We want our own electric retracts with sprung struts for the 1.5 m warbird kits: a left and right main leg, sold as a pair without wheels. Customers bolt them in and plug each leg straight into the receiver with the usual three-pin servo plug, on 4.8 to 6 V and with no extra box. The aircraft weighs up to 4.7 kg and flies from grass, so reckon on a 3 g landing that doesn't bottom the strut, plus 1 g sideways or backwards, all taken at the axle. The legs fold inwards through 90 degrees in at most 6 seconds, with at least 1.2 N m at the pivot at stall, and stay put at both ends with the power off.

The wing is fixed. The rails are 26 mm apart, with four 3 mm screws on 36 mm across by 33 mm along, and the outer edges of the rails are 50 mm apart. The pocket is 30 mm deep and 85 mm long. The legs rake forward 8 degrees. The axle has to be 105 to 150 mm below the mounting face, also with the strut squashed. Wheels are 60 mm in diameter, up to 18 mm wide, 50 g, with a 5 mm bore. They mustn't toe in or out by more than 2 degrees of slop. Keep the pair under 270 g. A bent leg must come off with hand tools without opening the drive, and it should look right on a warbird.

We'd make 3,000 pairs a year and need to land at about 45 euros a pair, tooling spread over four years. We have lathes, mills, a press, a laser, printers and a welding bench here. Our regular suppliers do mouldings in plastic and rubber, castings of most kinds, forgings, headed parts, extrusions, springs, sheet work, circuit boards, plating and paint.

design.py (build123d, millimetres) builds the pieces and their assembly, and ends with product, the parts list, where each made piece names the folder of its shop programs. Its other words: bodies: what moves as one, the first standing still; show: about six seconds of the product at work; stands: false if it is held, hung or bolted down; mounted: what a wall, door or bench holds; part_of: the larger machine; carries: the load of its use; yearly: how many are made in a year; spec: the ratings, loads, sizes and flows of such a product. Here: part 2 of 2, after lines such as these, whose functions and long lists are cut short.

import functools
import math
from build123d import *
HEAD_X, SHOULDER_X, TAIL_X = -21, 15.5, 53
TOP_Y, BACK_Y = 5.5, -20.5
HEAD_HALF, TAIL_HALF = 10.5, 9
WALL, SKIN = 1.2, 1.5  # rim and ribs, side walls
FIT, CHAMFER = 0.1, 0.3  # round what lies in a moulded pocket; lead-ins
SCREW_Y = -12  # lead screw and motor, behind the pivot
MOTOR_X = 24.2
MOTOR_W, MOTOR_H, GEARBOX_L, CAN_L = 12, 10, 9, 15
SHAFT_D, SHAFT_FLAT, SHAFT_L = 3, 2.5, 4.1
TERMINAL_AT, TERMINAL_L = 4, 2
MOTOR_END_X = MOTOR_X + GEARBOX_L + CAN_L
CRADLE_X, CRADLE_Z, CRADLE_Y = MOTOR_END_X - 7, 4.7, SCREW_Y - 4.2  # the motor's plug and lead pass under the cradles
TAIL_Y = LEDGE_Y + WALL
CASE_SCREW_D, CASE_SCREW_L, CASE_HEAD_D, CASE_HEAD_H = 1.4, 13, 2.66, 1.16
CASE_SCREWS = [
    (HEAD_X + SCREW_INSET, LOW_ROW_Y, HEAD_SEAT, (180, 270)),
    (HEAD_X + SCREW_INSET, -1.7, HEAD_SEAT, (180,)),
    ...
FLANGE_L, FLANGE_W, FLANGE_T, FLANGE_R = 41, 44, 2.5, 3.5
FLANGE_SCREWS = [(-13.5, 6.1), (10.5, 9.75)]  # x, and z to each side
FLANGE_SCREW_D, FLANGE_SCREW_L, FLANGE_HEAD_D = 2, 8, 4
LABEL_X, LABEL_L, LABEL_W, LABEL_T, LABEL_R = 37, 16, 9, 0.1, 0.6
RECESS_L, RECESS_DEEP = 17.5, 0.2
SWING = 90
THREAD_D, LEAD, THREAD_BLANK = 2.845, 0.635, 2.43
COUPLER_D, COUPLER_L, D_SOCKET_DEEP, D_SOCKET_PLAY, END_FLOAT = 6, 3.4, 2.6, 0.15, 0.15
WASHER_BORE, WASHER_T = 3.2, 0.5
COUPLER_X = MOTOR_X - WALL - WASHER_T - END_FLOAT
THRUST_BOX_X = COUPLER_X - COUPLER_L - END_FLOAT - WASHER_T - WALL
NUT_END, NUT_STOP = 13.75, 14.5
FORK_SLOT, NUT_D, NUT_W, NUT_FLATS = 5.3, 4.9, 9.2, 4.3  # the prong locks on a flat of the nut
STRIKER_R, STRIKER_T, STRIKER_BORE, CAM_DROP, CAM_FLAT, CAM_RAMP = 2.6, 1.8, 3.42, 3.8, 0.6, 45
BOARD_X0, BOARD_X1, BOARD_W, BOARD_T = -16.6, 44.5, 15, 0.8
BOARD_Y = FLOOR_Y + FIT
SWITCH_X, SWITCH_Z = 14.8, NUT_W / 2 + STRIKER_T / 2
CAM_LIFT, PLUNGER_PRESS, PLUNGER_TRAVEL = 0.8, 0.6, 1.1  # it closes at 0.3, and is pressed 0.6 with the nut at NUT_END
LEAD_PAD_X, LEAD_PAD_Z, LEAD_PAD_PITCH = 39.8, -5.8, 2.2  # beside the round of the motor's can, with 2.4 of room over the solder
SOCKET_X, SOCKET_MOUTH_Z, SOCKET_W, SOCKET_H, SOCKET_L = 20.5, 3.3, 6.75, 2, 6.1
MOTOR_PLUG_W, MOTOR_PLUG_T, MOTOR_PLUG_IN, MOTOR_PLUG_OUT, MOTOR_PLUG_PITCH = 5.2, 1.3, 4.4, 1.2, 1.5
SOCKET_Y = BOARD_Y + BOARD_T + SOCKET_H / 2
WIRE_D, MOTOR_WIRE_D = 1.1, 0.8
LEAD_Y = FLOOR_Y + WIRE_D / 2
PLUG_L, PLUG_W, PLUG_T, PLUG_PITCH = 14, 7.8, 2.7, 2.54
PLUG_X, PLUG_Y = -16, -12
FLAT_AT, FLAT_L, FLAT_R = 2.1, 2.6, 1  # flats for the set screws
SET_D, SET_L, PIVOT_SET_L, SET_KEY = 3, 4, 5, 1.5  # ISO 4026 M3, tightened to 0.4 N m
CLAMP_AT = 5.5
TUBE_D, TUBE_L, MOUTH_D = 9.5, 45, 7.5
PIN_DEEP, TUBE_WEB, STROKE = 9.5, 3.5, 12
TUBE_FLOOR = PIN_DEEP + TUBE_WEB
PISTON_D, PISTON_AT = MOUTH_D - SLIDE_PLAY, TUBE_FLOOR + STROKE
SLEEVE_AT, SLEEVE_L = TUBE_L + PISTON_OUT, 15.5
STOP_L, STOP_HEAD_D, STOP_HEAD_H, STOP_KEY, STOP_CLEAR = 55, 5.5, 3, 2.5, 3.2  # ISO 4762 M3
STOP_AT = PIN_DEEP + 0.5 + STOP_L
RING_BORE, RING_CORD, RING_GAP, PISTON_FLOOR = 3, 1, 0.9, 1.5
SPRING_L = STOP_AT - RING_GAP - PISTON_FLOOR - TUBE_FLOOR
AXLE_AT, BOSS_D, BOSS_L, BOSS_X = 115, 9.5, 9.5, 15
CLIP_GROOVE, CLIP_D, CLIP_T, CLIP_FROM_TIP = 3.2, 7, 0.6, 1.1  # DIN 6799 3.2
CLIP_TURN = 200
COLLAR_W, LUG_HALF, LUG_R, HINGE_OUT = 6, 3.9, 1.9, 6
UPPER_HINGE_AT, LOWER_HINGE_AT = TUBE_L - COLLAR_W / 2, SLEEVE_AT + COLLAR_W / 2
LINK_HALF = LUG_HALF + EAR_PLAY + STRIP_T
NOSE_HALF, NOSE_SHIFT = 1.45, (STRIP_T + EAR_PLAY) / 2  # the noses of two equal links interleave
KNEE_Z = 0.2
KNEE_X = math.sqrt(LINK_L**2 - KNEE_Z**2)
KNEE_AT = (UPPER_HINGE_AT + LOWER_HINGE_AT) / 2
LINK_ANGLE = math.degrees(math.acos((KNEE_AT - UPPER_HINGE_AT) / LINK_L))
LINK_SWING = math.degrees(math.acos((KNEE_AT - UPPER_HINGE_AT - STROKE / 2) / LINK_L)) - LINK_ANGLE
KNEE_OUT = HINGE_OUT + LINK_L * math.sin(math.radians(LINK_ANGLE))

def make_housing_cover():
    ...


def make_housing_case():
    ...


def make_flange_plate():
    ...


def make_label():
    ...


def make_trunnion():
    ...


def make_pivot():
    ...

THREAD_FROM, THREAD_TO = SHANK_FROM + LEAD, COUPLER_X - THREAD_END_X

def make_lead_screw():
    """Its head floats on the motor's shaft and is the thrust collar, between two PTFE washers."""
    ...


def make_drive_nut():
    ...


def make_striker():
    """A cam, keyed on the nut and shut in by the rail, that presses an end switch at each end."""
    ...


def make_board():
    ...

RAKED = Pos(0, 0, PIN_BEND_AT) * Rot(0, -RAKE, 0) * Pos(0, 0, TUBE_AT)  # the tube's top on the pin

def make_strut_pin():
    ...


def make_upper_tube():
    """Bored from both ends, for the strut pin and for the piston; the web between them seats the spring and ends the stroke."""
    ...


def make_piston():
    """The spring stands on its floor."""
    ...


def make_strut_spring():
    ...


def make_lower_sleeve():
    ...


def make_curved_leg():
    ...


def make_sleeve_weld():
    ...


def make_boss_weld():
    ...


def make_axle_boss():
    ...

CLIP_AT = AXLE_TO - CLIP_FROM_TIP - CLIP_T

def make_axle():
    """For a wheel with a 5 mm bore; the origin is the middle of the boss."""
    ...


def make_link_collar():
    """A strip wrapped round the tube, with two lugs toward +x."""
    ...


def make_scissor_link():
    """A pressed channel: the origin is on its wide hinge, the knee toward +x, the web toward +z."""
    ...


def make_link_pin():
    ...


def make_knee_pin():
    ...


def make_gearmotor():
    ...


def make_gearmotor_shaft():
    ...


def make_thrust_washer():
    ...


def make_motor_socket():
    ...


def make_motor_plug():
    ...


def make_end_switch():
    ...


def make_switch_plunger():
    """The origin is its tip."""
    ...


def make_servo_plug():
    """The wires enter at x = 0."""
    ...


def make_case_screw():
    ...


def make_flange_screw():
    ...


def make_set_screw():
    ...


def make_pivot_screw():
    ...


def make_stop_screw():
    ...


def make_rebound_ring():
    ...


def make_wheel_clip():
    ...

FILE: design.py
# ---------------------------------------------------------------- places
class Side:
    """Where the pieces of one retract lie. hand: the side of the scissor links; folded: the leg's angle from down."""

    def __init__(self, name, number, unit, hand, folded, plug):
        self.name, self.number, self.unit, self.hand, self.folded = name, number, unit, hand, folded
        self.end = -1 if folded else 1  # the end at which the nut stands
        self.plug = unit * plug
        self.flange = unit * Pos(0, TOP_Y, 0) * Rot(-90, 0, 0)
        self.label = unit * Pos(LABEL_X, TAIL_Y - RECESS_DEEP, 0) * Rot(-90, 0, 0)
        self.board = unit * Pos(0, BOARD_Y, 0) * Rot(-90, 0, 0)
        self.motor = unit * Pos(MOTOR_X, SCREW_Y, 0) * Rot(0, -90, 0)
        self.screw = unit * Pos(COUPLER_X, SCREW_Y, 0) * Rot(0, -90, 0)
        self.washers = [unit * Pos(x, SCREW_Y, 0) * Rot(0, 90, 0) for x in (THRUST_BOX_X + WALL, COUPLER_X + END_FLOAT)]
        self.socket = unit * Pos(SOCKET_X, SOCKET_Y, SOCKET_MOUTH_Z)
        self.nut = unit * Pos(self.end * NUT_END, SCREW_Y, 0)
        self.switches = [self.board * Pos(end * SWITCH_X, -SWITCH_Z, BOARD_T) for end in (1, -1)]
        self.plungers = [unit * Pos(end * SWITCH_X, SCREW_Y - CAM_DROP + CAM_LIFT - PLUNGER_PRESS * (end == self.end), SWITCH_Z) * Rot(-90, 0, 0) for end in (1, -1)]
        self.trunnion = unit * Rot(0, 0, -folded)
        self.pin = self.trunnion * Rot(-90, 0, 0) * Rot(0, 0, 90 * hand)
        self.strut = self.pin * RAKED  # x toward the scissors
        self.fork = self.strut * Rot(0, 0, -90 * hand)  # x toward the curved leg
        self.boss = self.fork * Location(Plane((BOSS_X, 0, AXLE_AT), x_dir=(0, 0, 1), z_dir=(-1, 0, 0)))
        lean = math.radians(LINK_ANGLE) - math.atan2(KNEE_Z, KNEE_X)
        hinges = [(UPPER_HINGE_AT, 1), (LOWER_HINGE_AT, -1)]
        self.collars = [self.strut * Pos(0, 0, z) for z, _ in hinges]
        self.links = [self.strut * Location(Plane((HINGE_OUT, 0, z), x_dir=(math.sin(lean), 0, way * math.cos(lean)), z_dir=(math.cos(lean), 0, -way * math.sin(lean)))) for z, way in hinges]
        self.link_pins = [self.strut * Pos(HINGE_OUT, hand * LINK_HALF, z) * Rot(-90 * hand, 0, 0) for z, _ in hinges]
        self.knee_pin = self.strut * Pos(KNEE_OUT, -hand * (NOSE_HALF + NOSE_SHIFT), KNEE_AT) * Rot(90 * hand, 0, 0)
        out = Pos(0, 0, FLAT_AT + SET_L)
        self.pivot_screws = [self.trunnion * Rot(turn, 0, 0) * Pos(0, 0, FLAT_AT + PIVOT_SET_L) for turn in (0, 180)]
        self.set_screws = [self.strut * Pos(0, 0, CLAMP_AT) * Rot(0, 90, 0) * out, self.boss * Rot(0, 90, 0) * out]


RIGHT = Side("right", 1, Pos(-59, 41, FLANGE_W / 2) * Rot(0, 0, -88.7), -1, 0, Pos(PLUG_X, PLUG_Y, HEAD_HALF + PLUG_T / 2))
LEFT = Side("left", 2, Pos(-59, -46, PLUG_T - BACK_Y) * Rot(0, 0, 1.2) * Rot(90, 0, 0), 1, SWING, Pos(0, BACK_Y - PLUG_T / 2, -5) * Rot(90, 0, 0) * Rot(0, 0, 180))
SIDES = (RIGHT, LEFT)

if __name__ == "__main__":
    case, cover, flange, label = make_housing_case(), make_housing_cover(), make_flange_plate(), make_label()
    trunnion, pivot, screw, washer, nut, striker = make_trunnion(), make_pivot(), make_lead_screw(), make_thrust_washer(), make_drive_nut(), make_striker()
    motor, shaft, board, switch, plunger, plug = make_gearmotor(), make_gearmotor_shaft(), make_board(), make_end_switch(), make_switch_plunger(), make_servo_plug()
    socket, motor_plug = make_motor_socket(), make_motor_plug()
    pin, tube, piston, spring, stop, ring = make_strut_pin(), make_upper_tube(), make_piston(), make_strut_spring(), make_stop_screw(), make_rebound_ring()
    sleeve, leg, boss, axle, clip = make_lower_sleeve(), make_curved_leg(), make_axle_boss(), make_axle(), make_wheel_clip()
    sleeve_weld, boss_weld = make_sleeve_weld(), make_boss_weld()
    collar, link, link_pin, knee_pin = make_link_collar(), make_scissor_link(), make_link_pin(), make_knee_pin()
    case_screw, flange_screw, set_screw, pivot_screw = make_case_screw(), make_flange_screw(), make_set_screw(), make_pivot_screw()
    assembly = Compound(children=[
        *[s.unit * case for s in SIDES],  # Housing case
        *[s.unit * cover for s in SIDES],  # Housing cover
        *[s.unit * Pos(x, y, z) * case_screw for s in SIDES for x, y, z, _ in CASE_SCREWS],  # Case screw
        *[s.flange * flange for s in SIDES],  # Flange plate
        *[s.flange * Pos(x, k * z, FLANGE_T) * flange_screw for s in SIDES for x, z in FLANGE_SCREWS for k in (1, -1)],  # Flange screw
        *[s.label * label for s in SIDES],  # Label
        *[s.board * board for s in SIDES],  # Board
        *[place * switch for s in SIDES for place in s.switches],  # End switch
        *[place * plunger for s in SIDES for place in s.plungers],  # Switch plunger
        *[s.plug * plug for s in SIDES],  # Servo plug
        *[s.socket * socket for s in SIDES],  # Motor socket
        *[s.socket * motor_plug for s in SIDES],  # Motor plug
        *[s.motor * motor for s in SIDES],  # Gearmotor
        *[s.motor * shaft for s in SIDES],  # Gearmotor shaft
        *[s.screw * screw for s in SIDES],  # Lead screw
        *[place * washer for s in SIDES for place in s.washers],  # Thrust washer
        *[s.nut * nut for s in SIDES],  # Drive nut
        *[s.nut * Pos(0, 0, NUT_W / 2) * striker for s in SIDES],  # Striker
        *[s.trunnion * trunnion for s in SIDES],  # Trunnion
        *[s.trunnion * pivot for s in SIDES],  # Pivot
        *[s.pin * pin for s in SIDES],  # Strut pin
        *[place * pivot_screw for s in SIDES for place in s.pivot_screws],  # Pivot screw
        *[place * set_screw for s in SIDES for place in s.set_screws],  # Set screw
        *[s.strut * tube for s in SIDES],  # Upper tube
        *[s.strut * Pos(0, 0, STOP_AT) * stop for s in SIDES],  # Stop screw
        *[s.strut * Pos(0, 0, STOP_AT - RING_GAP / 2) * ring for s in SIDES],  # Rebound ring
        *[s.strut * Pos(0, 0, TUBE_FLOOR) * spring for s in SIDES],  # Strut spring
        *[s.strut * Pos(0, 0, PISTON_AT) * piston for s in SIDES],  # Piston
        *[s.fork * Pos(0, 0, SLEEVE_AT) * sleeve for s in SIDES],  # Lower sleeve
        *[s.fork * leg for s in SIDES],  # Curved leg
        *[s.boss * boss for s in SIDES],  # Axle boss
        *[s.fork * sleeve_weld for s in SIDES],  # Sleeve weld
        *[s.fork * boss_weld for s in SIDES],  # Boss weld
        *[s.boss * axle for s in SIDES],  # Axle
        *[s.boss * Pos(0, 0, CLIP_AT) * Rot(0, 0, CLIP_TURN) * clip for s in SIDES],  # Wheel clip
        *[place * collar for s in SIDES for place in s.collars],  # Link collar
        *[place * link for s in SIDES for place in s.links],  # Scissor link
        *[place * link_pin for s in SIDES for place in s.link_pins],  # Link pin
        *[s.knee_pin * knee_pin for s in SIDES],  # Knee pin
    ])


# ---------------------------------------------------------------- product
def point(place, *xyz):
    return [round(v, 4) for v in (place * Pos(*xyz)).position]


def way(place, *xyz):
    return [round(v, 6) for v in ((place * Pos(*xyz)).position - place.position).normalized()]


def thread(male, start, end):
    return {"male": male, "d": THREAD_D, "pitch": LEAD, "from": start, "to": end}


VOLTS, STALL_AMPS, MOTOR_RPM, MOTOR_RATED, MOTOR_STALL = 6, 1.6, 625, 0.02, 0.106  # N m
SCREW_EFFICIENCY = 0.16  # 0.19 with the friction of the thread and of the collar on its washer, less the volts lost in fuse and bridge
NUT_SPEED = MOTOR_RPM / 60 * LEAD
RATED_THRUST, STALL_THRUST = [round(2000 * math.pi * torque * SCREW_EFFICIENCY / LEAD) for torque in (MOTOR_RATED, MOTOR_STALL)]
WHEEL_KG, AIRCRAFT_KG, PIVOT_TORQUE = 0.05, 4.7, 1200  # N mm at stall
WHEEL_LOAD = AIRCRAFT_KG * 9.81 / 2
LANDING = [(3, (0, -1, 0)), (1, (1, 0, 0)), (1, (-1, 0, 0)), (1, (0, 0, 1))]  # shares of it: upward, to each side, and drag
GEARMOTOR = f"micro metal gear motor N20, 50:1, {VOLTS} V, {MOTOR_RPM} rpm, {STALL_AMPS} A stall, D shaft {SHAFT_D} x {SHAFT_L}"
FILLER = "TIG filler wire ER70S-6, melted into the seam"
END_SWITCH = "miniature plunger detector switch, surface mount, normally open, 12 V 50 mA, 0.4 N"


def lead_route(s, k):
    """One core of the lead, from its pad round the housing into the plug: k is 1 for signal, 0 for plus, -1 for ground."""
    def core(x, y, z, twist):
        return x, y + k * WIRE_D * math.sin(math.radians(twist)), z + k * WIRE_D * math.cos(math.radians(twist))

    on_board = BOARD_Y + BOARD_T + WIRE_D / 2
    route = [((LEAD_PAD_X - k * LEAD_PAD_PITCH, on_board, LEAD_PAD_Z), (0, 0, 1)),
             *[(core(x, y, 0, 0), (1, 0, 0)) for x, y in ((BOARD_X1 + 1, on_board), (MOTOR_END_X + 0.8, LEAD_Y), (TAIL_X - 0.4, LEAD_Y))]]
    if s is RIGHT:
        y, under = PLUG_Y - k * WIRE_D, -HEAD_HALF - WIRE_D
        route += [(core(TAIL_X + 2, -20.6, -1, 0), (0, -1, -0.3)), (core(TAIL_X - 1, -22.4, -2, 15), (-1, -0.05, 0)), (core(40, -22.4, -3, 90), (-1, 0.02, -0.05)), (core(20, -22.2, -6, 100), (-1, 0.02, -0.2)),
                  (core(4, -21.6, under, 180), (-1, 0.3, -0.3)), (core(-6, -17.5, under - 0.7, 270), (-1, 0.4, 0)), ((HEAD_X + 2, y - 2, under - 0.5), (-1, 0.2, 0)), ((HEAD_X - 1.4, y - 1.8, under + 3.3), (0, 0, 1)),
                  ((HEAD_X - 1.4, y - 1.2, HEAD_HALF - 1.8), (0, 0, 1)), ((HEAD_X + 1.8, PLUG_Y - 0.6 - 1.9 * k, HEAD_HALF + PLUG_T / 2 + 0.2), (1, 0.2, 0)),
                  ((PLUG_X + 1, PLUG_Y - k * PLUG_PITCH, HEAD_HALF + PLUG_T / 2), (1, 0, 0))]
    else:
        floor = BACK_Y - PLUG_T + WIRE_D / 2 + FIT
        route += [(core(TAIL_X + 1.8 - 0.4 * k, -20.4, -2.5, 0), (0, -0.6, -1)), (core(TAIL_X - 1, floor, -5.5, 0), (-1, 0, -0.1)), (core(34, floor, -7.6, 0), (-1, 0, -0.12)), (core(18, floor, -9.4, 0), (-1, 0, 0)),
                  ((-1, BACK_Y - PLUG_T / 2, -5 + k * PLUG_PITCH), (-1, 0, 0))]
    return route


def motor_route(k):
    """One core of the motor's lead, from its plug along the motor's open side to a terminal: k is 1 for the near one, -1 for the far one."""
    x, y, z = SOCKET_X + k * MOTOR_PLUG_PITCH / 2, SOCKET_Y - k * (MOTOR_WIRE_D + FIT) / 2, (MOTOR_W / 2 + TAIL_HALF - SKIN) / 2
    route = [((x, SOCKET_Y, SOCKET_MOUTH_Z + 0.5), (0, 0, 1)), ((x + 2.7, y, z), (1, 0, 0)), ((CRADLE_X - 3, y, z), (1, 0, 0)), ((CRADLE_X + 1.5, y + 0.2, z - 0.9), (1, 0.2, 0))]
    if k > 0:
        return route + [((MOTOR_END_X - 1.6, SCREW_Y - 2.2, z), (1, 0.8, 0)), ((MOTOR_END_X + 1.4, SCREW_Y - 0.5, TERMINAL_AT + 0.4), (0.1, 0.2, -1))]
    behind = MOTOR_END_X + TERMINAL_L + MOTOR_WIRE_D
    return route + [((MOTOR_END_X - 2.6, SCREW_Y - 1.6, z), (1, 1, 0)), ((MOTOR_END_X + 0.2, SCREW_Y + 0.4, z), (1, 0.1, 0)), ((behind, SCREW_Y + 0.4, TERMINAL_AT), (0, 0, -1)),
                    ((behind, SCREW_Y, -1), (0, 0, -1)), ((MOTOR_END_X + 1.4, SCREW_Y, 0.4 - TERMINAL_AT), (-1, 0, -1))]


def describe(s):
    """The product's entries for one side."""
    def c(piece, k=1, each=1):
        return f"{piece}-{(s.number - 1) * each + k}"

    def n(word):
        return f"{s.name} {word}"

    def put(copies, place, xyz, travel):
        return {"put": [copies] if isinstance(copies, str) else copies, "from": way(place, *xyz), "travel": travel}

    upper, lower = (c("Scissor link", k, 2) for k in (1, 2))
    collars, link_pins, switches, plungers, washers = ([c(piece, k, 2) for k in (1, 2)] for piece in ("Link collar", "Link pin", "End switch", "Switch plunger", "Thrust washer"))
    sets = [c(piece, k, 2) for piece in ("Pivot screw", "Set screw") for k in (1, 2)]
    welds = [c("Sleeve weld"), c("Boss weld")]
    hinge_axis = way(s.strut, 0, 1, 0)
    tips = [n("down switch"), n("up switch")]
    x, y, z = (1, 0, 0), (0, 1, 0), (0, 0, 1)
    wires = [(WIRE_D, colour, lead_route(s, k)) for k, colour in ((1, "#e8851c plastic"), (0, "#c0201a plastic"), (-1, "#64261a plastic"))]
    wires += [(MOTOR_WIRE_D, colour, motor_route(k)) for k, colour in ((1, "red plastic"), (-1, "black plastic"))]
    return {
        "bodies": {
            n("screw"): [c("Lead screw"), c("Gearmotor shaft")],
            n("nut"): [c("Drive nut"), c("Striker")],
            n("leg"): [c("Trunnion"), c("Pivot"), c("Strut pin"), *sets[:3], c("Upper tube"), c("Stop screw"), c("Rebound ring"), c("Strut spring"), collars[0]],
            n("slider"): [c("Piston"), c("Lower sleeve"), c("Curved leg"), c("Axle boss"), *welds, c("Axle"), c("Wheel clip"), sets[3], collars[1]],
            n("upper link"): [upper, link_pins[0], c("Knee pin")],
            n("lower link"): [lower, link_pins[1]],
            tips[0]: [plungers[0]],
            tips[1]: [plungers[1]],
        },
        "joins": [
            [c("Label"), c("Housing cover"), "glue"], [c("Label"), c("Housing case"), "glue"],
            *[[part, c("Board"), "solder"] for part in (*switches, c("Motor socket"))], [c("Motor plug"), c("Motor socket"), "snap"],
            [c("Striker"), c("Drive nut"), "press"], [c("Piston"), c("Lower sleeve"), "press"],
            [collars[0], c("Upper tube"), "solder"], [collars[1], c("Lower sleeve"), "solder"],  # silver-brazed in a jig that sets the wheel's toe
            [c("Curved leg"), c("Lower sleeve"), "weld"], [c("Curved leg"), c("Axle boss"), "weld"],  # TIG fillets, dressed before painting
            *[[bead, c("Curved leg"), "weld"] for bead in welds],
            [link_pins[0], upper, "stake"], [link_pins[1], lower, "stake"], [c("Knee pin"), upper, "stake"],
            [c("Wheel clip"), c("Axle"), "snap"],
            *[[screw, c(host), "glue"] for screw, host in zip([*sets, c("Stop screw")], ("Pivot", "Pivot", "Upper tube", "Axle boss", "Upper tube"))],  # removable thread locker
        ],
        "joints": [
            {"name": n("screw"), "type": "hinge", "on": "frame", "moves": n("screw"), "at": point(s.motor, 0, 0, 0), "axis": way(s.unit, *x)},
            {"name": n("nut"), "type": "slide", "on": "frame", "moves": n("nut"), "at": point(s.nut, 0, 0, 0), "axis": way(s.unit, -s.end, 0, 0), "range": [0, 2 * NUT_END]},
            {"name": n("leg"), "type": "hinge", "on": "frame", "moves": n("leg"), "at": point(s.unit, 0, 0, 0), "axis": way(s.unit, 0, 0, -1), "range": [-s.folded, SWING - s.folded]},
            {"name": n("strut"), "type": "slide", "on": n("leg"), "moves": n("slider"), "at": point(s.strut, 0, 0, TUBE_L), "axis": way(s.strut, 0, 0, -1), "range": [0, STROKE]},
            {"name": n("scissor"), "type": "hinge", "on": n("leg"), "moves": n("upper link"), "at": point(s.strut, HINGE_OUT, 0, UPPER_HINGE_AT), "axis": hinge_axis, "range": [0, LINK_SWING]},
            {"name": n("knee"), "type": "hinge", "on": n("upper link"), "moves": n("lower link"), "at": point(s.strut, KNEE_OUT, 0, KNEE_AT), "axis": hinge_axis, "range": [-2 * LINK_SWING, 0]},
            *[{"name": tip, "type": "slide", "on": "frame", "moves": tip, "at": point(place, 0, 0, 0), "axis": way(s.unit, 0, -1, 0), "range": [-PLUNGER_PRESS * (end == s.end), PLUNGER_TRAVEL - PLUNGER_PRESS * (end == s.end)]}
              for tip, place, end in zip(tips, s.plungers, (1, -1))],
        ],
        "stops": [
            {"joint": n("strut"), "at": 0, "between": [c("Piston"), c("Rebound ring")]},
            {"joint": n("strut"), "at": STROKE, "between": [c("Piston"), c("Upper tube")]},
        ],
        "loops": [{"between": [n("lower link"), n("slider")], "at": point(s.strut, HINGE_OUT, 0, LOWER_HINGE_AT), "axis": hinge_axis}],
        "couples": [{"follows": n("screw"), "drive": n("nut"), "ratio": s.end * 360 / LEAD, "between": [c("Lead screw"), c("Drive nut")]}],
        "followers": [
            {"joint": n("leg"), "between": [c("Trunnion"), c("Drive nut")], "pushed": True},
            *[{"joint": tip, "between": [plunger, c("Striker")], "toward": -1} for tip, plunger in zip(tips, plungers)],
        ],
        "springs": [{"copy": c("Strut spring"), "from": [n("leg"), point(s.strut, 0, 0, TUBE_FLOOR)], "to": [n("slider"), point(s.strut, 0, 0, TUBE_FLOOR + SPRING_L)]}],
        "drives": [{"joint": n("nut"), "by": [c("Gearmotor"), c("Gearmotor shaft")], "rated": RATED_THRUST, "peak": STALL_THRUST, "speed": round(NUT_SPEED, 1)}],
        "tools": [{"on": c("Axle"), "at": point(s.boss, 0, 0, BOSS_X), "payload_kg": WHEEL_KG}],
        # Supply: 4.8 to 6 V from the receiver, 1.6 A at stall, through plug and lead (red, brown) and a 1.5 A resettable fuse; the orange core brings the pulse.
        # Motor: an interlocked bridge of four MOSFETs over a shunt, by a plugged lead (3 A). Logic: 3.3 V, 5 mA, from a regulator on the board.
        # End switches: soldered on the board, read by the controller, which brakes by shorting the motor and cuts a jammed one. There is no holding brake, encoder or stop button.
        "cables": [{"d": d, "finish": colour, "through": [["frame", point(s.unit, *at), way(s.unit, *heading)] for at, heading in route]} for d, colour, route in wires],
        "order": [
            {"group": n("board"), "steps": [{"put": [c("Board")]}, *[put([switch, plunger], s.unit, y, 5) for switch, plunger in zip(switches, plungers)], put(c("Motor socket"), s.unit, y, 5)]},
            {"group": n("drive"), "steps": [  # one hand holds it by the motor, the other by the pivot, which leads it into the case
                {"put": [c("Lead screw")]}, put(washers[0], s.unit, (-1, 0, 0), 42), put(c("Drive nut"), s.unit, (-1, 0, 0), 42), put(c("Striker"), s.unit, z, 8),
                put(washers[1], s.unit, x, 5), put([c("Gearmotor"), c("Gearmotor shaft")], s.unit, x, 8), put(c("Trunnion"), s.unit, y, 25), put(c("Pivot"), s.unit, z, 24)]},
            {"group": n("fork"), "steps": [
                {"put": [c("Lower sleeve")]}, put(c("Curved leg"), s.fork, x, 10), put(c("Axle boss"), s.fork, z, 10),
                {"put": welds, "in_place": "poured"},  # laid with the TIG torch
                put(collars[1], s.fork, (0, 0, -1), 10),  # brazed after the welds, whose heat would melt it
                put(c("Piston"), s.fork, (0, 0, -1), 20)]},
            {"group": n("stop"), "steps": [{"put": [c("Stop screw")]}, put(c("Rebound ring"), s.strut, (0, 0, -1), 60)]},
            {"group": n("strut"), "steps": [
                {"put": [c("Upper tube")]}, put(collars[0], s.strut, z, 10), put(c("Strut spring"), s.strut, z, 35), put("@" + n("fork"), s.strut, z, 42),
                put("@" + n("stop"), s.strut, z, 75),  # screwed in until PISTON_OUT shows
                put(upper, s.strut, x, 15), put(link_pins[0], s.link_pins[0], z, 14), put(lower, s.strut, x, 15), put(link_pins[1], s.link_pins[1], z, 14), put(c("Knee pin"), s.knee_pin, z, 8),
                put(c("Axle"), s.boss, z, 15), put(sets[3], s.boss, x, 8), put(c("Wheel clip"), s.boss * Rot(0, 0, CLIP_TURN), (-1, 0, 0), 8)]},
            {"put": [c("Housing case")]} if s is RIGHT else put(c("Housing case"), s.unit, y, 30),
            put("@" + n("board"), s.unit, z, 20), put("@" + n("drive"), s.unit, z, 24), put(c("Motor plug"), s.unit, z, 8), put(c("Housing cover"), s.unit, z, 14),
            put([c("Case screw", k + 1, len(CASE_SCREWS)) for k in range(len(CASE_SCREWS))], s.unit, z, 18),
            put(c("Label"), s.unit, y, 5), put(c("Flange plate"), s.unit, y, 10),
            put([c("Flange screw", k, 4) for k in (1, 2, 3, 4)], s.unit, y, 10),
            put(c("Strut pin"), s.pin, z, 22), put(sets[0], s.unit, z, 10), put(sets[1], s.unit, (0, 0, -1), 10),
            put("@" + n("strut"), s.strut, z, 16), put(sets[2], s.strut, x, 8), put(c("Servo plug"), s.plug, z if s is RIGHT else (1, 0, 0), 30),
        ],
    }


def made(folder, material, finish, **more):
    return {"folder": folder, "material": material, "finish": finish, **more}


GREY, NYLON, WELDABLE, FREE_CUTTING = "#8b8f8e paint", "PA6-GF30", "mild steel S235", "free-cutting steel 11SMnPb30"
STRIP = "structural steel S355"  # S355MC, the cold-forming strip
entries = [describe(s) for s in SIDES]

product = {
    "name": "Electric main retracts with sprung struts, .46 size, pair",
    "yearly": 3000,
    "part_of": "radio-controlled model aircraft",
    "pieces": {
        "Housing case": made("housing_case", NYLON, "black plastic"),
        "Housing cover": made("housing_cover", NYLON, "black plastic"),
        "Flange plate": made("flange_plate", NYLON, "black plastic"),
        "Label": made("label", "PET", "#d4d6d8 plastic"),
        "Board": made("board", "FR4", "green"),
        "Lead screw": made("lead_screw", "bolt steel 23MnB4", "steel", threads=[thread(True, [0, 0, THREAD_FROM], [0, 0, THREAD_TO])]),
        "Drive nut": made("drive_nut", "brass C360", "brass", threads=[thread(False, [-NUT_D / 2, 0, 0], [NUT_D / 2, 0, 0])]),
        "Striker": made("striker", "acetal (POM)", "white plastic"),
        "Trunnion": made("trunnion", "zinc", "nickel"),
        "Pivot": made("pivot", FREE_CUTTING, "nickel"),
        "Strut pin": made("strut_pin", "alloy steel 42CrMo4", "steel"),
        "Upper tube": made("upper_tube", WELDABLE, GREY),
        "Strut spring": made("strut_spring", "spring steel", "steel"),
        "Piston": made("piston", FREE_CUTTING, "nickel"),
        "Lower sleeve": made("lower_sleeve", WELDABLE, GREY),
        "Curved leg": made("curved_leg", WELDABLE, GREY),
        "Axle boss": made("axle_boss", WELDABLE, GREY),
        "Axle": made("axle", FREE_CUTTING, "zinc steel"),
        "Link collar": made("link_collar", STRIP, GREY),
        "Scissor link": made("scissor_link", STRIP, "zinc steel"),
        "Link pin": made("link_pin", "cold-heading steel C10C", "zinc steel", set=True),
        "Knee pin": made("knee_pin", "cold-heading steel C10C", "zinc steel", set=True),
        "Sleeve weld": {"bought": FILLER, "material": "steel", "finish": GREY},
        "Boss weld": {"bought": FILLER, "material": "steel", "finish": GREY},
        "Gearmotor": {"bought": GEARMOTOR, "material": "steel", "finish": "zinc steel", "grams": 8.5},
        "Gearmotor shaft": {"bought": GEARMOTOR, "material": "steel", "finish": "steel", "grams": 1.2},
        "End switch": {"bought": END_SWITCH, "material": "pbt", "finish": "black plastic", "grams": 0.04},
        "Switch plunger": {"bought": END_SWITCH, "material": "pbt", "finish": "white plastic", "grams": 0.01},
        "Servo plug": {"bought": "JR servo plug, 3 contacts at 2.54, 3 A", "material": "pbt", "finish": "black plastic", "grams": 0.6},
        "Motor socket": {"bought": "Molex Pico-Lock header 504050-0291, 2 contacts at 1.5, 3 A", "material": "pbt", "finish": "black plastic", "grams": 0.1},
        "Motor plug": {"bought": "Molex Pico-Lock plug 504051-0201, 2 contacts at 1.5, 3 A, crimped on the motor's lead", "material": "pbt", "finish": "white plastic", "grams": 0.05},
        "Thrust washer": {"bought": f"PTFE thrust washer {WASHER_BORE} x {COUPLER_D} x {WASHER_T}", "material": "ptfe", "finish": "white plastic", "grams": 0.022},
        "Stop screw": {"bought": f"ISO4762 M{SET_D}x{STOP_L}", "finish": "blackened steel"},
        "Rebound ring": {"bought": f"ORING {RING_BORE}x{RING_CORD}", "finish": "black rubber"},
        "Case screw": {"bought": f"TAPPING {CASE_SCREW_D}x{CASE_SCREW_L}", "finish": "zinc steel"},
        "Flange screw": {"bought": f"WOOD {FLANGE_SCREW_D}x{FLANGE_SCREW_L}", "finish": "zinc steel"},  # a countersunk tapping screw for plastics
        "Set screw": {"bought": f"ISO4026 M{SET_D}x{SET_L}", "finish": "blackened steel"},
        "Pivot screw": {"bought": f"ISO4026 M{SET_D}x{PIVOT_SET_L}", "finish": "blackened steel"},
        "Wheel clip": {"bought": f"DIN6799 {CLIP_GROOVE}", "finish": "blackened steel"},
    },
    "bodies": {"frame": ["Housing case-1", "Housing case-2"], **entries[0]["bodies"], **entries[1]["bodies"]},
    **{key: entries[0][key] + entries[1][key] for key in entries[0] if key != "bodies"},
    "show": [
        {"move": {"left nut": 2 * NUT_END}, "seconds": 2},
        {"move": {"left strut": STROKE - 1, "right strut": STROKE - 1}, "seconds": 0.5},
        {"move": {"left strut": 0, "right strut": 0}, "seconds": 0.5},
        {"move": {"right nut": NUT_END}, "seconds": 1},
        {"move": {"right nut": 0}, "seconds": 1},
        {"move": {"left nut": 0}, "seconds": 2},
    ],
    "carries": [{"on": ["Axle-1"], "newtons": round(WHEEL_LOAD), "way": way(RIGHT.unit, 0, -1, 0)}],
    "stands": False,
    "mounted": ["Flange plate-1", "Flange plate-2"],
    "spec": {
        "grams": 230,
        "volts": VOLTS,
        "loads": [{"on": "Axle-1", "newtons": round(share * WHEEL_LOAD), "way": way(RIGHT.unit, *heading), "at": point(RIGHT.boss, 0, 0, BOSS_X)} for share, heading in LANDING],
        "work": [{"drive": "left nut", "by": "motor", "out": "left leg", "travel": SWING, "newtons": PIVOT_TORQUE, "rated": STALL_THRUST}],
    },
}
